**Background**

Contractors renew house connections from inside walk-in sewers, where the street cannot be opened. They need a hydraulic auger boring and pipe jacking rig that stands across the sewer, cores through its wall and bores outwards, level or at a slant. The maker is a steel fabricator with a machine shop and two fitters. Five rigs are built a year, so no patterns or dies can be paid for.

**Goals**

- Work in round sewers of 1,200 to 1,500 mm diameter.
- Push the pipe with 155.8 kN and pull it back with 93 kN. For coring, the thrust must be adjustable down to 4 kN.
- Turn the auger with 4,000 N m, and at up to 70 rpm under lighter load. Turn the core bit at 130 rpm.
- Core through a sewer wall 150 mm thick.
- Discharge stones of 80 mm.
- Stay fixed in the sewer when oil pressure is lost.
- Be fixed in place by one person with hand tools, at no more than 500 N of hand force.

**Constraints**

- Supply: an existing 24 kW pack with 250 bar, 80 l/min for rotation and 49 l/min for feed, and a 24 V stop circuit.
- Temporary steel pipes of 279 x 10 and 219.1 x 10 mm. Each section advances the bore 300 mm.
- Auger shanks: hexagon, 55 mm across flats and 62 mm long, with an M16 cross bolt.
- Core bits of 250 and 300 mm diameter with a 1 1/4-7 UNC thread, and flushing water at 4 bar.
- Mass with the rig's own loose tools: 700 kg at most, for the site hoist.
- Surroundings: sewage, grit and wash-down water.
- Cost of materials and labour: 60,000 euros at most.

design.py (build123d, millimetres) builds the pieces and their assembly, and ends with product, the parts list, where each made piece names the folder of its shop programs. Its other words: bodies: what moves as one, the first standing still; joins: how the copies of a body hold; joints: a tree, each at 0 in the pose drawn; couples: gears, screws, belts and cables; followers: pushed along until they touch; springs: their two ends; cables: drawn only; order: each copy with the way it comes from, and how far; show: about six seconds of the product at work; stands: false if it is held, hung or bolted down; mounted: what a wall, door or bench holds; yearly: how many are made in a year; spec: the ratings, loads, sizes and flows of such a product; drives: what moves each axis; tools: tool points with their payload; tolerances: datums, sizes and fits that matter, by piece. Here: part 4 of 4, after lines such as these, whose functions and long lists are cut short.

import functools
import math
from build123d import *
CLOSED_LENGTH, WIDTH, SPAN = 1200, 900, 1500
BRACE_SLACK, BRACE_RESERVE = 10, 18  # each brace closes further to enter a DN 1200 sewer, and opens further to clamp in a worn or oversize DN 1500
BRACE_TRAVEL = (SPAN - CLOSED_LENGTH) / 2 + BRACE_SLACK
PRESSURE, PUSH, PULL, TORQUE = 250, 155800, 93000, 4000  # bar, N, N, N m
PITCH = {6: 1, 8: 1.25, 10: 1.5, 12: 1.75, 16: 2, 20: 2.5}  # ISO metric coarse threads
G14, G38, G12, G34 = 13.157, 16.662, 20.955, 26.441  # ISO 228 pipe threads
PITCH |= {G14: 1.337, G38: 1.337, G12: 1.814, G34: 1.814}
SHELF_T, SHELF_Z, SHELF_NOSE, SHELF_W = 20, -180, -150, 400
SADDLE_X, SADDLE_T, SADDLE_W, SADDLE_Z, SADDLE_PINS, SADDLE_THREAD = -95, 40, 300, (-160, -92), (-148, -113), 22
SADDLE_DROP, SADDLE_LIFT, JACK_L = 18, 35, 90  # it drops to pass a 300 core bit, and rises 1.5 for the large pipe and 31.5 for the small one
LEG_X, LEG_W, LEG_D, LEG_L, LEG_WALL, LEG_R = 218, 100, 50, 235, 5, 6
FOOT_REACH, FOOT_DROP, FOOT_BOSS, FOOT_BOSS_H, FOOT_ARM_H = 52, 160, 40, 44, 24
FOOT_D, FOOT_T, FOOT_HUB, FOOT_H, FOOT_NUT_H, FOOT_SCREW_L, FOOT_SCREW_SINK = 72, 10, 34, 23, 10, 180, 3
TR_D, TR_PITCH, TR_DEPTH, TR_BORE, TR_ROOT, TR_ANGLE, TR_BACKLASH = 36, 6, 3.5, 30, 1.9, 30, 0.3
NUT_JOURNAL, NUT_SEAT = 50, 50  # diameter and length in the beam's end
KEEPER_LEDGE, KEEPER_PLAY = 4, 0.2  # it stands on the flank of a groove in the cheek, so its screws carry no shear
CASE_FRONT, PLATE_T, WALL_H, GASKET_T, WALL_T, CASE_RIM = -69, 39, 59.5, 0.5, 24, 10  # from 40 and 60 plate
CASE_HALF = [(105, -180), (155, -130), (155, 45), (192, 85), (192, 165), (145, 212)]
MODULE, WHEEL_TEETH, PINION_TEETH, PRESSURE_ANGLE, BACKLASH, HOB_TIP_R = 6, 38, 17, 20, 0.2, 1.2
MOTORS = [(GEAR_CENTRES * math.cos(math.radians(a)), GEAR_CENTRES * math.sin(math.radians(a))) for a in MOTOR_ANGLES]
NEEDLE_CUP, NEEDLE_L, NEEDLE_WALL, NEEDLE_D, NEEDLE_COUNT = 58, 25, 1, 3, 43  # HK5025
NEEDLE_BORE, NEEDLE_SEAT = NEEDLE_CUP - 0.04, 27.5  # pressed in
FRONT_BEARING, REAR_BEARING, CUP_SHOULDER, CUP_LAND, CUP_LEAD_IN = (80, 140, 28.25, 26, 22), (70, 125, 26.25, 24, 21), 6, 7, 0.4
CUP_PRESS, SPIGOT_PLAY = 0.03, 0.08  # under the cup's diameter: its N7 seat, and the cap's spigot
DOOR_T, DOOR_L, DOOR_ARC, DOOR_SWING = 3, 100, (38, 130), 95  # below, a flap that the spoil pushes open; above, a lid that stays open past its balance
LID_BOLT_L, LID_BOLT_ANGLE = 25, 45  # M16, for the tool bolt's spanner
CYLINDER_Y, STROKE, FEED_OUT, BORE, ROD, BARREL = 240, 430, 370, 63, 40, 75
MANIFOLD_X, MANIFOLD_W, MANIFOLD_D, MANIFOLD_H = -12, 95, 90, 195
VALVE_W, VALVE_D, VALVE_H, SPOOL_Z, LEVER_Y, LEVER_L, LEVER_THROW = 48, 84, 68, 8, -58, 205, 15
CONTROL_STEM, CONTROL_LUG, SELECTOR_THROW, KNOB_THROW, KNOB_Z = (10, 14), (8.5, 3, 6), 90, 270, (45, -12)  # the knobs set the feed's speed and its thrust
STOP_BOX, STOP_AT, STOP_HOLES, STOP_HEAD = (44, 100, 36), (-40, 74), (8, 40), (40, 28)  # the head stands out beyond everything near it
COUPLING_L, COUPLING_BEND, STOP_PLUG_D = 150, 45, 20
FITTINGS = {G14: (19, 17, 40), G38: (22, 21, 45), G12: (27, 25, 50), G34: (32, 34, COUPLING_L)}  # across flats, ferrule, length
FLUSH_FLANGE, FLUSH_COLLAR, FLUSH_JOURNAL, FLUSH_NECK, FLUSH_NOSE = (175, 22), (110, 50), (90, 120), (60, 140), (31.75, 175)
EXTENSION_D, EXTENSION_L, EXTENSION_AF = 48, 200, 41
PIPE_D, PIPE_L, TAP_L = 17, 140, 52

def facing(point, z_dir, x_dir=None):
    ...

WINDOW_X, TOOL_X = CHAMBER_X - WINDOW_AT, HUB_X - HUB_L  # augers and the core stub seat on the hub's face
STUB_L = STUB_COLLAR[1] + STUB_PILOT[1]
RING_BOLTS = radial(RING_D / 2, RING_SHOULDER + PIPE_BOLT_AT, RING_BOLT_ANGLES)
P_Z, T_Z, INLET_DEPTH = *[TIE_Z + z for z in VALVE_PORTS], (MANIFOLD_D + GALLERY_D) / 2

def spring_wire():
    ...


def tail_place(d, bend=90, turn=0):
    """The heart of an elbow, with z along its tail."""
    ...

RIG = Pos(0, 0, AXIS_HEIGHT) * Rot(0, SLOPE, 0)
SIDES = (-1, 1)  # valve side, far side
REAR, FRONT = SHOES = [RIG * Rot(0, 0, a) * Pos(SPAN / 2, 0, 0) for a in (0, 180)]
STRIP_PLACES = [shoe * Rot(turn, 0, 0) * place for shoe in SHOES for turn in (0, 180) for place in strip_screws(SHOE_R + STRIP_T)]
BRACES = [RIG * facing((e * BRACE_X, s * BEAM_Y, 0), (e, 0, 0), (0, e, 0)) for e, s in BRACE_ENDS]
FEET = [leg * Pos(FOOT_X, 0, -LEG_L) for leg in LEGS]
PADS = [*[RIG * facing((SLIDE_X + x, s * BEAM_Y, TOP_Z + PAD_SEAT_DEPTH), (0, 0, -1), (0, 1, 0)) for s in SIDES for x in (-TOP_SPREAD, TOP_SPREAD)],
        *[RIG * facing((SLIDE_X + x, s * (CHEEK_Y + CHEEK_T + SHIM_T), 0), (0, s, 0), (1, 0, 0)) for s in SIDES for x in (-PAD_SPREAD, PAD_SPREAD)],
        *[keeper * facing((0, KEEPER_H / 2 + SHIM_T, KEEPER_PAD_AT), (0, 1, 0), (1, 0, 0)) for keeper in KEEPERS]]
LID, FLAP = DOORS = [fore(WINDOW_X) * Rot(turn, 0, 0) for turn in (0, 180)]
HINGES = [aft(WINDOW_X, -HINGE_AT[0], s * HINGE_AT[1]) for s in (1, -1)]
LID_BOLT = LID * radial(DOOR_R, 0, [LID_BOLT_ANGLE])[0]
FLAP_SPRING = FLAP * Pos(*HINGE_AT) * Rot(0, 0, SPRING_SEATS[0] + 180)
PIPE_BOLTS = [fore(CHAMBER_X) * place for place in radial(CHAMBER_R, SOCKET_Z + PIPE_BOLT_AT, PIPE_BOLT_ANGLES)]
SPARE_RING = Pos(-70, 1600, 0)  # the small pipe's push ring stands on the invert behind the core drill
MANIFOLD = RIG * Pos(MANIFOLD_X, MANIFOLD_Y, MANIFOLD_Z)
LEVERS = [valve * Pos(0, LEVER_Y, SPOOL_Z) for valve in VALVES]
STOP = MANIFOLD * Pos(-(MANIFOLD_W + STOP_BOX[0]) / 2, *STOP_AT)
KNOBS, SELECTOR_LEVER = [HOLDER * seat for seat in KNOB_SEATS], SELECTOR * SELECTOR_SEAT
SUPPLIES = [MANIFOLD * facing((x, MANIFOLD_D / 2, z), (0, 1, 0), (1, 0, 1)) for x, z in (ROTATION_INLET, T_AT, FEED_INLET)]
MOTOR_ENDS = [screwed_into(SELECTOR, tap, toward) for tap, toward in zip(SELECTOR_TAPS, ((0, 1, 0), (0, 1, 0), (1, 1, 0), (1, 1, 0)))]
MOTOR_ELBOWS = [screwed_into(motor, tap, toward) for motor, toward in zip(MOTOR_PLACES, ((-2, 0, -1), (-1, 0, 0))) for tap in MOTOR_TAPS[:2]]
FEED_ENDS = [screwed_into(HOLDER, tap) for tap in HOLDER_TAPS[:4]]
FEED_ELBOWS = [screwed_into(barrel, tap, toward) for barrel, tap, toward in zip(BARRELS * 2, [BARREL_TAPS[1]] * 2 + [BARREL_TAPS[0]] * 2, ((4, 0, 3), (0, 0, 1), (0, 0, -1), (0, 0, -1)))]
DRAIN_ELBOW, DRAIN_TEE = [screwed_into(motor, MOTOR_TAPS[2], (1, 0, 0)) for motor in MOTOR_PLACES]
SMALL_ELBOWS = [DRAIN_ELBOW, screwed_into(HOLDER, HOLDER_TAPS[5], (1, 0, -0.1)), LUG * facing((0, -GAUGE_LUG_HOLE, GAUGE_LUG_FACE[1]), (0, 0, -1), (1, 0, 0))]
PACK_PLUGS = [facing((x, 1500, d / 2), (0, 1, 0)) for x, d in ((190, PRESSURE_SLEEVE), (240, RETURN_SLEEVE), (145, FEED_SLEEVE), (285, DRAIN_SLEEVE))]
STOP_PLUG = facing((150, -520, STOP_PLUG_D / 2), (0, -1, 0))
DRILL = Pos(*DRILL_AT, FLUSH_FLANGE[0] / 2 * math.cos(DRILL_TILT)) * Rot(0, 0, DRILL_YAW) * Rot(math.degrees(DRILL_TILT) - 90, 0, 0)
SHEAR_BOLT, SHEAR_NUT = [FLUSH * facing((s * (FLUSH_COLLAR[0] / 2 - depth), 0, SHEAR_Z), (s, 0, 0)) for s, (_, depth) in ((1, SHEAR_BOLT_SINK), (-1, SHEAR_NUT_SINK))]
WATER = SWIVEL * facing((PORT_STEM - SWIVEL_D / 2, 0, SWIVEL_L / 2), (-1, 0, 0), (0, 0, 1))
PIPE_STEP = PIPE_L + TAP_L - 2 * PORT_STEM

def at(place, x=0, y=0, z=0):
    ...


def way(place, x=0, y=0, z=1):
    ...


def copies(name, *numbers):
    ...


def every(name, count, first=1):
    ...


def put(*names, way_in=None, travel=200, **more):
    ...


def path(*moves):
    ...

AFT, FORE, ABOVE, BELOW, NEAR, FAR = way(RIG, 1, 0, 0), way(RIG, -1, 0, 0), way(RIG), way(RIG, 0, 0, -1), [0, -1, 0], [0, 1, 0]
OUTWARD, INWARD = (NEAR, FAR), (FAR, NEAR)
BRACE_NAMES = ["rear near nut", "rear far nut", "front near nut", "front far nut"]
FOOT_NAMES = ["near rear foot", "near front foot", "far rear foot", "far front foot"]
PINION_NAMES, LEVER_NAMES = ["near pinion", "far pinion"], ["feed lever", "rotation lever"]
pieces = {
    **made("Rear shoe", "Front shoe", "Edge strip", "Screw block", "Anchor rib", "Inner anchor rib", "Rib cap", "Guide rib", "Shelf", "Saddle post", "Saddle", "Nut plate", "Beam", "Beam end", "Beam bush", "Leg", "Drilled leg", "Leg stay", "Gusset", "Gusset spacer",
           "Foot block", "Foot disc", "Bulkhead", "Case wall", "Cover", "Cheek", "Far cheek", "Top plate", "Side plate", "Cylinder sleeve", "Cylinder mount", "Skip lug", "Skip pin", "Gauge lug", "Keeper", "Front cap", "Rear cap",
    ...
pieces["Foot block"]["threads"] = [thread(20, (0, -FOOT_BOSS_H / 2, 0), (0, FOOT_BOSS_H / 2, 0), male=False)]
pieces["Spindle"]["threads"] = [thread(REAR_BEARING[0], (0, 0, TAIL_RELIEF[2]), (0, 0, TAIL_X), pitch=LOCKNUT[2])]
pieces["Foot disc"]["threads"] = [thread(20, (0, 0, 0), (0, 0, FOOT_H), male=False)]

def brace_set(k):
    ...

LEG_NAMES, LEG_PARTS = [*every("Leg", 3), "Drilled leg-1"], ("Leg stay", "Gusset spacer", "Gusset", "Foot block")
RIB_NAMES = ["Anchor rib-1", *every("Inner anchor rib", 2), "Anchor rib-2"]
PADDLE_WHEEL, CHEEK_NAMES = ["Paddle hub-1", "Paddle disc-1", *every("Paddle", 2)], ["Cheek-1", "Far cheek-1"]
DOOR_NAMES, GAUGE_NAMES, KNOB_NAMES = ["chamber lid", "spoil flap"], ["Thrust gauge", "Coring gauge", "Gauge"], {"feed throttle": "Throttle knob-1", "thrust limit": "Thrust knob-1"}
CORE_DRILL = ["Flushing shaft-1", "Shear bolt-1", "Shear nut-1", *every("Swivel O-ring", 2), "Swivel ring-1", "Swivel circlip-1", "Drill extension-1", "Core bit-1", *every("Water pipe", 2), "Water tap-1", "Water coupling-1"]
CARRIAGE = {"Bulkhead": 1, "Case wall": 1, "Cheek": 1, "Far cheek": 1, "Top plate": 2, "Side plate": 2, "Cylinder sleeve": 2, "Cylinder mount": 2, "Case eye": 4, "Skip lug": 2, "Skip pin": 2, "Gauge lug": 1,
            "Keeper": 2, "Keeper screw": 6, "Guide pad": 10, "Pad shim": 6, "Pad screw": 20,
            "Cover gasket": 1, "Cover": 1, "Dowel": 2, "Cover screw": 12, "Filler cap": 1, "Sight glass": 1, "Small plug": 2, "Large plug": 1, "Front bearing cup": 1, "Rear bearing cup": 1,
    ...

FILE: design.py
bodies = {
    "rear shoe": ["Rear shoe-1", *every("Edge strip", 2), *every("Edge strip screw", 8), *brace_set(1), *brace_set(2), *every("Cylinder rod", 2), *every("Rod eye ball", 2)],
    "beams": [*every("Beam", 2), *every("Beam bush", 10), *LEG_NAMES, "Type plate-1", *[c for name in ("Beam end", "Nut washer", "Dog screw", "Blind rivet body", "Blind rivet mandrel", *LEG_PARTS) for c in every(name, 4)]],
    "front shoe": ["Front shoe-1", *every("Edge strip", 2, 3), *every("Edge strip screw", 8, 9), *copies("Lifting eye", 3, 4), *every("Guide rib", 2), "Shelf-1", *every("Saddle post", 2), *brace_set(3), *brace_set(4)],
    **{name: [f"Brace nut-{k}", f"Nut O-ring-{k}", f"Nut plate-{k}", *every("Nut plate screw", 2, 2 * k - 1)] for k, name in enumerate(BRACE_NAMES, 1)},
    **{name: [f"Foot screw-{k}", f"Foot jam nut-{k}", f"Foot disc-{k}"] for k, name in enumerate(FOOT_NAMES, 1)},
    "saddle": ["Saddle-1", *every("Saddle guide screw", 4)],
    "saddle screw": ["Saddle screw-1"],
    "saddle nut": ["Saddle jam nut-1"],
    "carriage": [c for name, count in CARRIAGE.items() for c in every(name, count)],  # the stop button and the gauges' hands move inside their units
    "spindle": ["Spindle-1", "Wheel-1", *every("Wheel key", 2), "Wheel circlip-1", "Front bearing cone-1", "Rear bearing cone-1", "Locknut-1", *PADDLE_WHEEL, "Disc pin-1", "Core stub-1", "Tool bolt-1"],  # an auger takes the core stub's place
    **{name: [f"Chamber door-{k}", *every("Door rib", 2, 2 * k - 1)] for k, name in enumerate(DOOR_NAMES, 1)},
    "lid bolt": ["Lid bolt-1"],
    **{name: [f"Pinion-{k}", f"Motor shaft-{k}", *copies("Needle bearing cage", k, k + 2)] for k, name in enumerate(PINION_NAMES, 1)},
    **{name: [f"Valve lever-{k}"] for k, name in enumerate(LEVER_NAMES, 1)},
    **{name: [knob] for name, knob in KNOB_NAMES.items()},
    "speed selector": ["Selector lever-1"],
    "small push ring": ["Small push ring-1", *every("Ring bolt", 2)],
    "core drill": CORE_DRILL,  # in use its shaft turns in the swivel ring, which the water pipe holds still
}

# All welds are MAG, butt welds at the beams' ends and else fillets, on thick plate after warming to 150 C, and the case wall's is oil-tight.
# A beam's ways are milled before its legs go on, and screw blocks are set by a jig. The paddle hub is broached after welding.
# The carriage is welded complete and stress-relieved at 580 C; only then are its bearing seats, joint faces, dowel holes, cylinder mounts, pad seats and keeper grooves cut.
welds = [
    *[(shoe, f"{name}-{k}") for shoe, ks in (("Rear shoe-1", (1, 2)), ("Front shoe-1", (3, 4))) for name in ("Lifting eye", "Screw block") for k in ks],
    *[("Rear shoe-1", rib) for rib in RIB_NAMES],
    *[(cap, f"{rib}-{k}") for k in (1, 2) for cap in every("Rib cap", 2, 2 * k - 1) for rib in ("Anchor rib", "Inner anchor rib")],
    *[pair for k in (1, 2) for pair in (("Front shoe-1", f"Guide rib-{k}"), (f"Guide rib-{k}", "Shelf-1"), ("Shelf-1", f"Saddle post-{k}"))],
    *[(f"Beam-{1 + k // 5}", f"Beam bush-{k + 1}") for k in range(10)],
    *[(f"Beam-{1 + k % 2}", f"Beam end-{k + 1}") for k in range(4)],
    *[pair for k, leg in enumerate(LEG_NAMES, 1) for pair in ((f"Beam-{(k + 1) // 2}", leg), (leg, f"Leg stay-{k}"), (leg, f"Foot block-{k}"))],
    *[(f"Beam end-{end}", f"Gusset spacer-{k}") for k, end in enumerate((1, 3, 2, 4), 1)],
    *[(f"Gusset-{k}", f"{name}-{k}") for k in (1, 2, 3, 4) for name in ("Leg stay", "Gusset spacer")],
    *[("Bulkhead-1", other) for other in ("Case wall-1", *CHEEK_NAMES, *every("Cylinder sleeve", 2), *every("Case eye", 2), *every("Skip lug", 2))],
    *[("Case wall-1", eye) for eye in copies("Case eye", 3, 4)],
    *[(f"{a}-{k}", f"{b}-{k}") for k in (1, 2) for a, b in (("Top plate", "Side plate"), ("Cylinder sleeve", "Cylinder mount"), ("Skip lug", "Skip pin"))],
    ("Side plate-1", "Gauge lug-1"), *zip(CHEEK_NAMES, every("Top plate", 2)),
    *[("Spoil chamber-1", other) for other in ("Chamber flange-1", *every("Hinge lug", 4))], *[(f"Chamber door-{1 + k // 2}", f"Door rib-{k + 1}") for k in range(4)],
    *[("Paddle hub-1", other) for other in PADDLE_WHEEL[1:]], *[("Paddle disc-1", paddle) for paddle in every("Paddle", 2)],
]
presses = [("Front bearing cup-1", "Bulkhead-1"), ("Rear bearing cup-1", "Cover-1"), ("Front bearing cone-1", "Spindle-1"), ("Rear bearing cone-1", "Spindle-1"), ("Shaft seal-1", "Front cap-1"), ("Disc pin-1", "Paddle hub-1"),
           ("Wheel-1", "Spindle-1"), *[(f"Needle bearing cup-{k}", "Bulkhead-1" if k < 3 else "Cover-1") for k in (1, 2, 3, 4)], *[(dowel, "Case wall-1") for dowel in every("Dowel", 2)]]
crimps = [*[(f"{name} bezel-1", f"{name} case-1") for name in GAUGE_NAMES], *zip(every("Blind rivet body", 4), every("Blind rivet mandrel", 4))]

FOOT_BLOCK_Z, JACK_TURNS, LID_BOLT_TURNS = LEG_L - FOOT_DROP, 360 * SADDLE_LIFT / PITCH[20], 360 * LID_BOLT_L / PITCH[16]
FOOT_TRAVEL = (FOOT_H + FOOT_NUT_H - FOOT_BLOCK_Z + FOOT_BOSS_H / 2, FOOT_SCREW_SINK + FOOT_SCREW_L - FOOT_BLOCK_Z + FOOT_BOSS_H / 2 + 10)  # from the jam nut against the block until the screw comes out
joints = [
    {"name": "rear brace", "type": "slide", "on": "rear shoe", "moves": "beams", "at": at(BRACES[0]), "axis": AFT, "range": [-BRACE_RESERVE, BRACE_TRAVEL]},
    {"name": "front brace", "type": "slide", "on": "beams", "moves": "front shoe", "at": at(BRACES[2]), "axis": AFT, "range": [-BRACE_RESERVE, BRACE_TRAVEL]},
    *[{"name": name, "type": "hinge", "on": "beams", "moves": name, "at": at(place, z=NUT_SEAT), "axis": way(place), "range": [360 * mm / TR_PITCH for mm in (-BRACE_RESERVE, BRACE_TRAVEL)],
       "holds_by": [f"Nut O-ring-{k}", f"Beam end-{k}"]} for k, (name, place) in enumerate(zip(BRACE_NAMES, BRACES), 1)],
    {"name": "feed", "type": "slide", "on": "rear shoe", "moves": "carriage", "at": at(RIG), "axis": FORE, "range": [-FEED_OUT, STROKE - FEED_OUT]},  # it runs on the beams, and its rods set its place from the rear shoe
    {"name": "spindle", "type": "hinge", "on": "carriage", "moves": "spindle", "at": at(RIG), "axis": FORE},
    *[{"name": name, "type": "hinge", "on": "carriage", "moves": name, "at": at(RIG, 0, *m), "axis": FORE} for name, m in zip(PINION_NAMES, MOTORS)],
    *[{"name": name, "type": "hinge", "on": "carriage", "moves": name, "at": at(place), "axis": AFT, "range": [-LEVER_THROW, LEVER_THROW], "holds_by": "hand"} for name, place in zip(LEVER_NAMES, LEVERS)],  # let go, the valve's own spring centres it
    *[{"name": name, "type": "hinge", "on": "carriage", "moves": name, "at": at(place), "axis": way(place), "range": [0, KNOB_THROW], "holds_by": [knob, "Load-holding valve-1"]} for (name, knob), place in zip(KNOB_NAMES.items(), KNOBS)],
    {"name": "lid bolt", "type": "screw", "on": "carriage", "moves": "lid bolt", "at": at(LID_BOLT), "axis": way(LID_BOLT), "pitch": PITCH[16], "range": [0, LID_BOLT_TURNS], "comes_out": True},
    {"name": "chamber lid", "type": "hinge", "on": "carriage", "moves": "chamber lid", "at": at(HINGES[0]), "axis": way(LID), "range": [0, DOOR_SWING], "holds_by": "hand", "after": {"lid bolt": LID_BOLT_TURNS}},
    {"name": "spoil flap", "type": "hinge", "on": "carriage", "moves": "spoil flap", "at": at(HINGES[1]), "axis": way(FLAP), "range": [0, DOOR_SWING]},
    {"name": "speed selector", "type": "hinge", "on": "carriage", "moves": "speed selector", "at": at(SELECTOR_LEVER), "axis": way(SELECTOR_LEVER), "range": [0, SELECTOR_THROW], "holds_by": ["Selector lever-1", "Speed selector valve-1"]},
    *[{"name": name, "type": "screw", "on": "beams", "moves": name, "at": at(foot), "axis": BELOW, "pitch": PITCH[20], "range": [360 * mm / PITCH[20] for mm in FOOT_TRAVEL], "comes_out": True} for name, foot in zip(FOOT_NAMES, FEET)],
    {"name": "saddle screw", "type": "screw", "on": "front shoe", "moves": "saddle screw", "at": at(FRONT, SADDLE_X, 0, SHELF_Z), "axis": ABOVE, "pitch": PITCH[20], "range": [-360 * SADDLE_DROP / PITCH[20], JACK_TURNS], "after": {"saddle nut": JACK_TURNS}},
    {"name": "saddle nut", "type": "screw", "on": "saddle screw", "moves": "saddle nut", "at": at(FRONT, SADDLE_X, 0, SHELF_Z), "axis": BELOW, "pitch": PITCH[20], "range": [0, JACK_TURNS]},
    {"name": "saddle", "type": "slide", "on": "front shoe", "moves": "saddle", "at": at(FRONT, SADDLE_X, 0, SADDLE_Z[0]), "axis": ABOVE, "range": [-SADDLE_DROP, SADDLE_LIFT]},
    {"name": "core drill", "type": "slide", "on": "rear shoe", "moves": "core drill", "at": at(DRILL), "axis": [0, 0, 1], "range": [0, 300], "loose": True},  # a tool that lies free on the invert until it is put on the core stub
    {"name": "small push ring", "type": "slide", "on": "rear shoe", "moves": "small push ring", "at": at(SPARE_RING), "axis": [0, 0, 1], "range": [0, 300], "loose": True},  # it lies by until the small pipe is jacked
]


def each(name, places, first=1, travel=120):
    """Screws and fittings that each go in along their own axis."""
    return [put(f"{name}-{k}", way_in=way(place), travel=travel) for k, place in enumerate(places, first)]


def pad_steps(*numbers):
    return [put(*names, way_in=way(PADS[k - 1]), travel=30) for k in numbers for names in ([f"Pad shim-{k - 4}"] * (k > 4), [f"Guide pad-{k}"], every("Pad screw", 2, 2 * k - 1)) if names]


def beam_steps(side):
    steps = [put(f"Beam-{side}"), put(*every("Beam bush", 5, 5 * side - 4), way_in=OUTWARD[side - 1]), put(f"Beam end-{side}", way_in=AFT), put(f"Beam end-{side + 2}", way_in=FORE)]
    steps += [put(*names, way_in=BELOW, travel=300) for names in (LEG_NAMES[2 * side - 2:2 * side], *[every(name, 2, 2 * side - 1) for name in LEG_PARTS])]
    steps += [put(*every("Foot screw", 2, 2 * side - 1), way_in=BELOW)]
    for k in (2 * side - 1, 2 * side):
        steps += [put(f"Foot jam nut-{k}", way_in=BELOW), put(f"Foot disc-{k}", way_in=BELOW)]
    return steps


def brace_steps(k):
    out, back = way(BRACES[k - 1]), way(BRACES[k - 1], z=-1)
    return [{"group": f"brace {k}", "steps": [put(f"Brace screw-{k}"), put(f"Brace nut-{k}", way_in=back, travel=108, lead=TR_PITCH, at=at(BRACES[k - 1])),
                                                  put(f"Nut O-ring-{k}", way_in=back), put(f"Stop washer-{k}", way_in=back), put(f"Stop bolt-{k}", way_in=back)]},
            put(f"Nut washer-{k}", way_in=out), put(f"@brace {k}", way_in=out), put(f"Dog screw-{k}", way_in=ABOVE, travel=40),
            put(f"Nut plate-{k}", way_in=out, travel=260), put(*every("Nut plate screw", 2, 2 * k - 1), way_in=out, travel=260)]


def door_steps(k, out):
    door = {"group": DOOR_NAMES[k - 1], "steps": [put(f"Chamber door-{k}"), put(*every("Door rib", 2, 2 * k - 1), way_in=out)]}
    spring = [put("Flap spring-1", way_in=out)] * (k == 2)
    return [door, put(f"@{DOOR_NAMES[k - 1]}", way_in=out), *spring, put(f"Door pin-{k}", way_in=FORE), put(f"Door circlip-{k}", way_in=AFT, travel=6)]


order = [
    {"group": "carriage", "steps": [
        put("Bulkhead-1"), put("Case wall-1", way_in=AFT), *[put(f"Case eye-{k + 1}", way_in=OUTWARD[k % 2]) for k in range(4)],
        put(*every("Cylinder sleeve", 2), way_in=AFT), put(*every("Cylinder mount", 2), way_in=AFT),
        *[put(name, way_in=out) for pair in (every("Skip lug", 2), every("Skip pin", 2), CHEEK_NAMES, every("Top plate", 2), every("Side plate", 2)) for name, out in zip(pair, OUTWARD)],
        put("Gauge lug-1", way_in=ABOVE)]},
    put("@carriage"),
    *pad_steps(*range(1, 9)),  # the screws of pads, keepers, motors and nut plates, the dog screws and the stop bolts go in with thread lock
    put("Front bearing cup-1", "Front bearing cone-1", way_in=FORE), put("Spindle-1", way_in=FORE, travel=300),  # each cup is pressed in alone, and each cone goes warm onto the spindle
    put("Wheel key-1", path=path((0, 15, 0), (300, 0, 0))), put("Wheel key-2", path=path((0, -15, 0), (300, 0, 0))),
    put("Wheel-1", way_in=AFT, travel=320), put("Wheel circlip-1", way_in=AFT, travel=320),
    *[step for k in (1, 2) for step in (put(f"Needle bearing cup-{k}", f"Needle bearing cage-{k}", way_in=AFT, travel=320), put(f"Thrust washer-{k}", way_in=AFT, travel=320),
                                        put(f"Pinion-{k}", way_in=AFT, travel=320), put(f"Thrust washer-{k + 2}", way_in=AFT, travel=320))],
    put(*every("Dowel", 2), way_in=AFT, travel=320), put("Cover gasket-1", path=path((100, 0, 0), (0, 0, 450))),
    {"group": "cover", "steps": [put("Cover-1"), *[put(f"Needle bearing cup-{k}", f"Needle bearing cage-{k}", way_in=AFT) for k in (3, 4)]]},
    put("@cover", path=path((100, 0, 0), (0, 0, 450))), put(*every("Cover screw", 12), way_in=AFT, travel=320),
    put("Rear bearing cup-1", "Rear bearing cone-1", way_in=AFT, travel=320), put("Locknut-1", way_in=AFT, travel=320),
    put("Rear O-ring-1", way_in=AFT, travel=320), put("Rear cap-1", way_in=AFT, travel=320), put(*every("Cap screw", 6, 7), way_in=AFT, travel=320),
    *[put(*names, way_in=FORE, travel=300) for names in (["Front O-ring-1"], ["Front cap-1"], every("Cap screw", 6), ["Shaft seal-1"], ["V-ring-1"])],
    put("Small plug-1", way_in=BELOW), put("Filler cap-1", way_in=ABOVE), put("Sight glass-1", way_in=AFT, travel=320),
    put(*every("Motor O-ring", 2), way_in=AFT, travel=320), *[put(f"Motor body-{k}", f"Motor shaft-{k}", way_in=AFT, travel=320) for k in (1, 2)], put(*every("Motor screw", 8), way_in=AFT, travel=320),
    {"group": "paddles", "steps": [put("Paddle hub-1"), put("Paddle disc-1", way_in=AFT), put(*every("Paddle", 2), way_in=FORE)]},
    {"group": "chamber", "steps": [put("Chamber flange-1"), put("Spoil chamber-1", way_in=FORE), put(*every("Hinge lug", 4), way_in=FAR)]},
    put("@chamber", way_in=FORE, travel=300), put(*every("Chamber screw", 6), way_in=FORE, travel=300), put("@paddles", way_in=FORE, travel=300), put("Disc pin-1", way_in=ABOVE, travel=300),
    put("Core stub-1", way_in=FORE), put("Tool bolt-1", way_in=ABOVE, travel=300),
    *door_steps(1, ABOVE), *door_steps(2, BELOW), *each("Lid bolt", [LID_BOLT], travel=60), *each("Pipe bolt", PIPE_BOLTS, travel=60),
    *[put(f"Cylinder barrel-{k}", f"Cylinder rod-{k}", f"Rod eye ball-{k}", way_in=AFT, travel=620) for k in (1, 2)], put(*every("Cylinder screw", 8), way_in=AFT, travel=500),
    {"group": "valves", "steps": [
        put("Manifold-1"), put("Small plug-2", "Large plug-1", way_in=NEAR), put("Stop box-1", "Emergency stop button-1", way_in=FORE), put(*every("Stop box screw", 2), way_in=FORE),
        *[put(f"{use} coupling-1", way_in=FAR) for use in ("Supply", "Return", "Feed")],  # of each elbow the stud goes in first, and the swivel follows
        put(*every("Valve O-ring", 2, 3), way_in=FORE), put("Valve body-1", "Valve lever-1", way_in=FORE), put(*every("Valve O-ring", 2), way_in=FORE), put("Load-holding valve-1", *KNOB_NAMES.values(), way_in=FORE), put(*every("Tie screw", 2), way_in=FORE),
        put(*every("Valve O-ring", 2, 5), way_in=AFT), put("Valve body-2", "Valve lever-2", way_in=AFT), put(*every("Valve O-ring", 2, 7), way_in=AFT), put("Speed selector valve-1", "Selector lever-1", way_in=AFT), put(*every("Tie screw", 2, 3), way_in=AFT),
        *each("Motor hose elbow", MOTOR_ENDS), *each("Feed hose end", FEED_ENDS), put("Small hose elbow-2", way_in=NEAR)]},
    put("@valves", way_in=ABOVE, travel=300), put("Clamp plate-1", way_in=NEAR), put(*every("Manifold screw", 2), way_in=NEAR),
    put(*every("Gauge snubber", 2), "Gauge protector-1", way_in=ABOVE), put("Small hose elbow-3", way_in=BELOW),
    *[put(f"{name} case-1", f"{name} bezel-1", f"{name} dial-1", way_in=ABOVE) for name in GAUGE_NAMES],
    *each("Motor hose elbow", MOTOR_ELBOWS, 5), *each("Feed hose elbow", FEED_ELBOWS), put("Small hose elbow-1", "Drain tee-1", way_in=ABOVE),
    *[step for side in (1, 2) for step in (
        {"group": f"beam {side}", "steps": beam_steps(side)}, put(f"@beam {side}", way_in=BELOW, travel=300),
        {"group": f"keeper {side}", "steps": [put(f"Keeper-{side}"), *pad_steps(8 + side)]},
        put(f"@keeper {side}", path=path(*[(0, SIDES[side - 1] * y, z) for y, z in ((KEEPER_LEDGE + 1, 0), (0, -60), (-15, 0), (0, -250))])),
        put(*every("Keeper screw", 3, 3 * side - 2), way_in=OUTWARD[side - 1]))],
    put("Type plate-1", way_in=FAR), *[put(f"Blind rivet body-{k}", f"Blind rivet mandrel-{k}", way_in=FAR) for k in (1, 2, 3, 4)],
    *[step for k in (1, 2, 3, 4) for step in brace_steps(k)],
    {"group": "rear shoe", "steps": [put("Rear shoe-1"), put(*RIB_NAMES, way_in=FORE), put(*every("Rib cap", 4), way_in=FORE), put(*every("Screw block", 2), *every("Lifting eye", 2), way_in=FORE)]},
    put("@rear shoe", way_in=AFT),
    {"group": "front shoe", "steps": [put("Front shoe-1"), put(*every("Guide rib", 2), way_in=AFT), put("Shelf-1", way_in=AFT), put(*every("Saddle post", 2), way_in=AFT), put(*every("Screw block", 2, 3), *every("Lifting eye", 2, 3), way_in=AFT)]},
    put("@front shoe", way_in=FORE),
    *[put(f"Trunnion bolt-{2 * k + n + 1}", path=path((0, 0, s * 61), (-e * 120, 0, 0))) for k, e in enumerate((1, 1, -1, -1)) for n, s in enumerate((1, -1))],
    *[step for k in (1, 2) for step in (put(f"Anchor pin-{k}", way_in=INWARD[k - 1], travel=110), put(f"Anchor circlip-{k}", way_in=OUTWARD[k - 1], travel=20))],
    put(*every("Edge strip", 2), way_in=AFT), put(*every("Edge strip", 2, 3), way_in=FORE), *each("Edge strip screw", STRIP_PLACES),
    put("Saddle-1", way_in=ABOVE, travel=500), put(*every("Saddle guide screw", 2), way_in=FAR, travel=60), put(*every("Saddle guide screw", 2, 3), way_in=NEAR, travel=60),
    {"group": "jack", "steps": [put("Saddle screw-1"), put("Saddle jam nut-1", way_in=ABOVE, travel=60)]}, put("@jack", way_in=BELOW, travel=80),
    {"group": "core drill", "steps": [
        put("Flushing shaft-1"), put("Shear bolt-1", way_in=way(SHEAR_BOLT)), put("Shear nut-1", way_in=way(SHEAR_NUT)), put(*every("Swivel O-ring", 2), way_in=way(DRILL)),
        *[put(name, way_in=way(DRILL)) for name in ("Swivel ring-1", "Swivel circlip-1", "Drill extension-1", "Core bit-1")],
        *[put(name, way_in=way(WATER)) for name in ("Water pipe-1", "Water tap-1", "Water pipe-2", "Water coupling-1")]]},
    put("@core drill", way_in=FAR, travel=300),
    {"group": "small push ring", "steps": [put("Small push ring-1"), *each("Ring bolt", [SPARE_RING * place for place in RING_BOLTS], travel=60)]}, put("@small push ring", way_in=FAR),
    put("Supply hose plug-1", "Return hose plug-1", "Feed hose plug-1", "Drain hose plug-1", way_in=FAR), put("Stop cable plug-1", way_in=NEAR),
]


def ahead(mouth, lead):
    """A fitting's mouth, and the hose's first corner in front of it."""
    return [mouth.position, (mouth * Pos(0, 0, lead)).position]


def straight(place, d, lead):
    return ahead(place * Pos(0, 0, FITTINGS[d][2]), lead)


def elbow(place, d, lead, turn=0):
    return ahead(place * tail_place(d, turn=turn) * Pos(0, 0, FITTINGS[d][2]), lead)


def coupling(place, d, lead):
    return ahead(place * tail_place(d, COUPLING_BEND) * Pos(0, 0, COUPLING_L), lead)


def via(*corners):
    return [(RIG * Pos(*corner)).position for corner in corners]


def hose(size, start, corners, end, carried=None, finish="black rubber"):
    """Straight from corner to corner, and bent to the hose's radius at each; so many corners move with the carriage, and the rest hang or lie."""
    d, radius = size
    points = [*start, *map(Vector, corners), *end[::-1]]
    headings = [(b - a).normalized() for a, b in zip(points, points[1:])]
    through = [("carriage", points[0], headings[0])]
    for k, (corner, before, after) in enumerate(zip(points[1:], headings, headings[1:])):
        back = radius * math.tan(math.radians(before.get_angle(after)) / 2)
        body = "carriage" if carried is None or k < carried else "rear shoe"
        through += [(body, corner - before * back, before), (body, corner + after * back, after)]
    through.append((through[-1][0], points[-1], headings[-1]))
    return {"d": d, "finish": finish, "through": [[body, [round(v, 3) for v in point], [round(v, 6) for v in heading]] for body, point, heading in through]}


# Oil: the 24 kW pack has two pumps of 250 bar under one power limit, 80 l/min for rotation and 49 l/min for feed, so thrust and torque are set apart from each other.
#   A DN16 hose for rotation, a DN12 hose for feed and a DN19 return hose reach the manifold's galleries, arching over the far side plate clear of the ways.
#   Rotation lever -> A and B -> speed selector -> two DN12 hoses to each motor: 39 l/min each in parallel (70 rpm), 73 l/min through both in series (130 rpm, 640 N m).
#   Both motors' cases drain through a tee and a DN6 hose of their own to the pack's tank.
#   Feed lever -> A and B -> throttle, thrust relief valve and load-holding valve -> a DN10 hose to each end of each cylinder. At 623 N a bar the relief caps the thrust between 3 kN and 156 kN; a bit cores at 6 to 14 bar.
#   The gauges show the rotation's pressure, the feed's (by a test hose) and, behind a protector, the coring thrust from 0 to 40 bar.
#   The long hoses hang free and drag their slack along the invert as the carriage moves
# Stop circuit: 24 V, 0.1 A, fused in the pack, from its safety relay through the pack's own stop button, the orange 4 x 0.75 mm2 cable and both contacts of the rig's button; it drops the pump's contactor.
DN2, DN6, DN10, DN12, DN16, DN19, CORD = (6, 25), (12, 80), (16, 95), (20, 135), (25, 180), (28, 210), (8, 50)  # outside diameter and bend radius, above the least of EN 857 2SC

cables = [
    hose(DN12, elbow(MOTOR_ENDS[0], G12, 45), [], elbow(MOTOR_ELBOWS[0], G12, 45)),
    hose(DN12, elbow(MOTOR_ENDS[1], G12, 55), [], elbow(MOTOR_ELBOWS[1], G12, 40)),
    hose(DN12, elbow(MOTOR_ENDS[2], G12, 150), via((255, -130, 275)), elbow(MOTOR_ELBOWS[3], G12, 50)),
    hose(DN12, elbow(MOTOR_ENDS[3], G12, 90), via((209, -130, 275)), elbow(MOTOR_ELBOWS[2], G12, 50)),
    hose(DN10, straight(FEED_ENDS[0], G38, 15), via((-120, -232, 176)), elbow(FEED_ELBOWS[0], G38, 210)),
    hose(DN10, straight(FEED_ENDS[1], G38, 42), via((-84, -130, 210), (-84, 262, 210)), elbow(FEED_ELBOWS[1], G38, 50)),  # behind the lid, so augers and pipes come down freely in front of the chamber
    hose(DN10, straight(FEED_ENDS[2], G38, 120), via((60, -210, 180)), elbow(FEED_ELBOWS[2], G38, 45)),
    hose(DN10, straight(FEED_ENDS[3], G38, 45), via((-60, -130, 262), (-60, 240, 250), (50, 240, 205)), elbow(FEED_ELBOWS[3], G38, 55)),
    hose(DN6, elbow(DRAIN_ELBOW, G14, 44), [], elbow(DRAIN_TEE, G14, 44, turn=180)),
    hose(DN2, elbow(SMALL_ELBOWS[1], G14, 48), [], elbow(SMALL_ELBOWS[2], G14, 84)),
    hose(DN16, coupling(SUPPLIES[0], G34, 105), [*via((70, 300, 270), (90, 560, 130), (400, 570, -140)), (130, 600, 30), (190, 1100, 19)], ahead(PACK_PLUGS[0], -150), 3),
    hose(DN19, coupling(SUPPLIES[1], G34, 120), [*via((110, 320, 285), (135, 600, 135), (450, 610, -140)), (185, 620, 25), (240, 1100, 21)], ahead(PACK_PLUGS[1], -150), 3),
    hose(DN12, coupling(SUPPLIES[2], G12, 70), [*via((35, 285, 285), (50, 525, 130), (350, 532, -140)), (85, 580, 25), (145, 1100, 16)], ahead(PACK_PLUGS[2], -150), 3),
    hose(DN6, elbow(DRAIN_TEE, G14, 150), [*via((175, 520, 160), (490, 640, -140)), (235, 660, 10), (285, 1100, 14)], ahead(PACK_PLUGS[3], -150), 2),
    hose(CORD, ahead(STOP * facing((0, STOP_BOX[1] / 2 + 16, 0), (0, 1, 0)), 55), via((95, -295, 85), (150, -172, 70), (190, -172, -120), (400, -250, -240), (290, -300, -380)), ahead(STOP_PLUG, -60), 4, "#e0601c plastic"),
]

product = {
    "name": "Sewer auger boring and pipe jacking rig",
    "yearly": 5,
    "pieces": pieces,
    "bodies": bodies,
    "joins": [[a, b, "weld"] for a, b in welds] + [[a, b, "press"] for a, b in presses] + [[a, b, "crimp"] for a, b in crimps],
    "joints": joints,
    "couples": [
        *[{"follows": name, "drive": "spindle", "ratio": -WHEEL_TEETH / PINION_TEETH, "between": [f"Pinion-{k}", "Wheel-1"]} for k, name in enumerate(PINION_NAMES, 1)],
        *[couple for end, k in (("rear", 1), ("front", 3)) for couple in (
            {"follows": f"{end} brace", "drive": f"{end} near nut", "ratio": TR_PITCH / 360, "between": [f"Brace screw-{k}", f"Brace nut-{k}"]},
            {"follows": f"{end} far nut", "drive": f"{end} brace", "ratio": 360 / TR_PITCH, "between": [f"Brace nut-{k + 1}", f"Brace screw-{k + 1}"]})],  # the two nuts of a shoe are each turned by hand, in step
    ],
    "springs": [{"copy": "Flap spring-1", "from": ["carriage", at(FLAP_SPRING, *spring_wire() @ 0)], "to": ["spoil flap", at(FLAP_SPRING, *spring_wire() @ 1)]}],
    "followers": [{"joint": "saddle", "between": ["Saddle-1", "Saddle screw-1"], "toward": -1}],
    "drives": [
        {"joint": "feed", "by": ["Cylinder rod-1", "Cylinder barrel-1"], "rated": PUSH, "peak": PUSH, "speed": 130, "brake": True},
        {"joint": "spindle", "by": ["Motor body-1", "Motor shaft-1"], "rated": TORQUE, "peak": TORQUE, "speed": 420},
    ],
    "tools": [{"on": "Core stub-1", "at": at(RIG, TOOL_X - STUB_L), "payload_kg": 40}],
    "tolerances": {
        "Bulkhead": {"general": "ISO 2768-mK", "datums": [[0, CASE_HALF[-1][1], PLATE_T], [(FRONT_BEARING[1] - CUP_PRESS) / 2, 0, PLATE_T / 2]],
                     "features": [{"at": [0, 0, PLATE_T / 2], "d": FRONT_BEARING[1] - CUP_PRESS, "size": "JS7", "ra": 1.6},
                                  *[{"at": [y, z, PLATE_T - NEEDLE_L / 2], "d": NEEDLE_BORE, "size": "H6", "position": 0.05, "ra": 0.8} for y, z in MOTORS]]},
        "Cover": {"general": "ISO 2768-mK", "datums": [[0, CASE_HALF[-1][1], 0], [(REAR_BEARING[1] - CUP_PRESS) / 2, 0, PLATE_T / 2]],
                  "features": [{"at": [0, 0, PLATE_T / 2], "d": REAR_BEARING[1] - CUP_PRESS, "size": "JS7", "ra": 1.6},
                               *[{"at": [y, z, NEEDLE_L / 2], "d": NEEDLE_BORE, "size": "H6", "position": 0.05, "ra": 0.8} for y, z in MOTORS]]},
        "together": [["Case wall", "Cover"]],  # the dowels' holes are reamed through both, with mandrels in the bearings' seats; each piece lists its own share
    },
    "cables": cables,
    "order": order,
    "show": [
        {"move": {"feed lever": -LEVER_THROW}, "seconds": 0.2},
        {"move": {"feed": -FEED_OUT}, "seconds": 1.2},
        {"move": {"feed lever": 0, "rear near nut": 5400, "front near nut": 5400}, "seconds": 0.8},
        {"move": {"rear near nut": 0, "front near nut": 0}, "seconds": 0.8},
        {"move": {"feed lever": LEVER_THROW, "rotation lever": LEVER_THROW}, "seconds": 0.3},
        {"move": {"feed": STROKE - FEED_OUT, "spindle": 1440, "spoil flap": 35}, "seconds": 3.5, "steady": True},
        {"move": {"feed lever": 0, "rotation lever": 0, "spoil flap": 0}, "seconds": 0.2},
    ],
    "stands": False,
    "mounted": ["Rear shoe-1", "Front shoe-1"],  # not bolted: the brace screws wedge them against the sewer's wall
    "spec": {
        "grams": 636000,
        "size": [SPAN, None, None], "watts": 24000,
        "work": [{"drive": "feed", "by": "fluid", "out": "feed", "travel": STROKE, "newtons": PUSH, "rated": PUSH}],
        "loads": [{"on": "Spoil chamber-1", "newtons": PUSH, "way": AFT}, {"on": "Spoil chamber-1", "newtons": PULL, "way": FORE}, {"joint": "spindle", "newton_metres": TORQUE}, {"in": "Manifold-1", "bar": PRESSURE}],
        "flows": [{"of": "water", "bar": 4, "in": at(WATER, z=PIPE_STEP + PIPE_L + 10), "out": at(DRILL, z=FLUSH_NOSE[1] + EXTENSION_L - 5), "bore": 6},
                  *[{"of": "oil", "bar": bar, "in": at(place * tail_place(d, COUPLING_BEND), z=COUPLING_L - 5), "out": at(MANIFOLD, side * (MANIFOLD_W / 2 - 2), 0, z), "bore": bore}
                    for place, (d, bar, side, z, bore) in zip(SUPPLIES, ((G34, PRESSURE, 1, P_Z, 10), (G34, 10, 1, T_Z, 10), (G12, PRESSURE, -1, P_Z, 8)))]],
    },
}
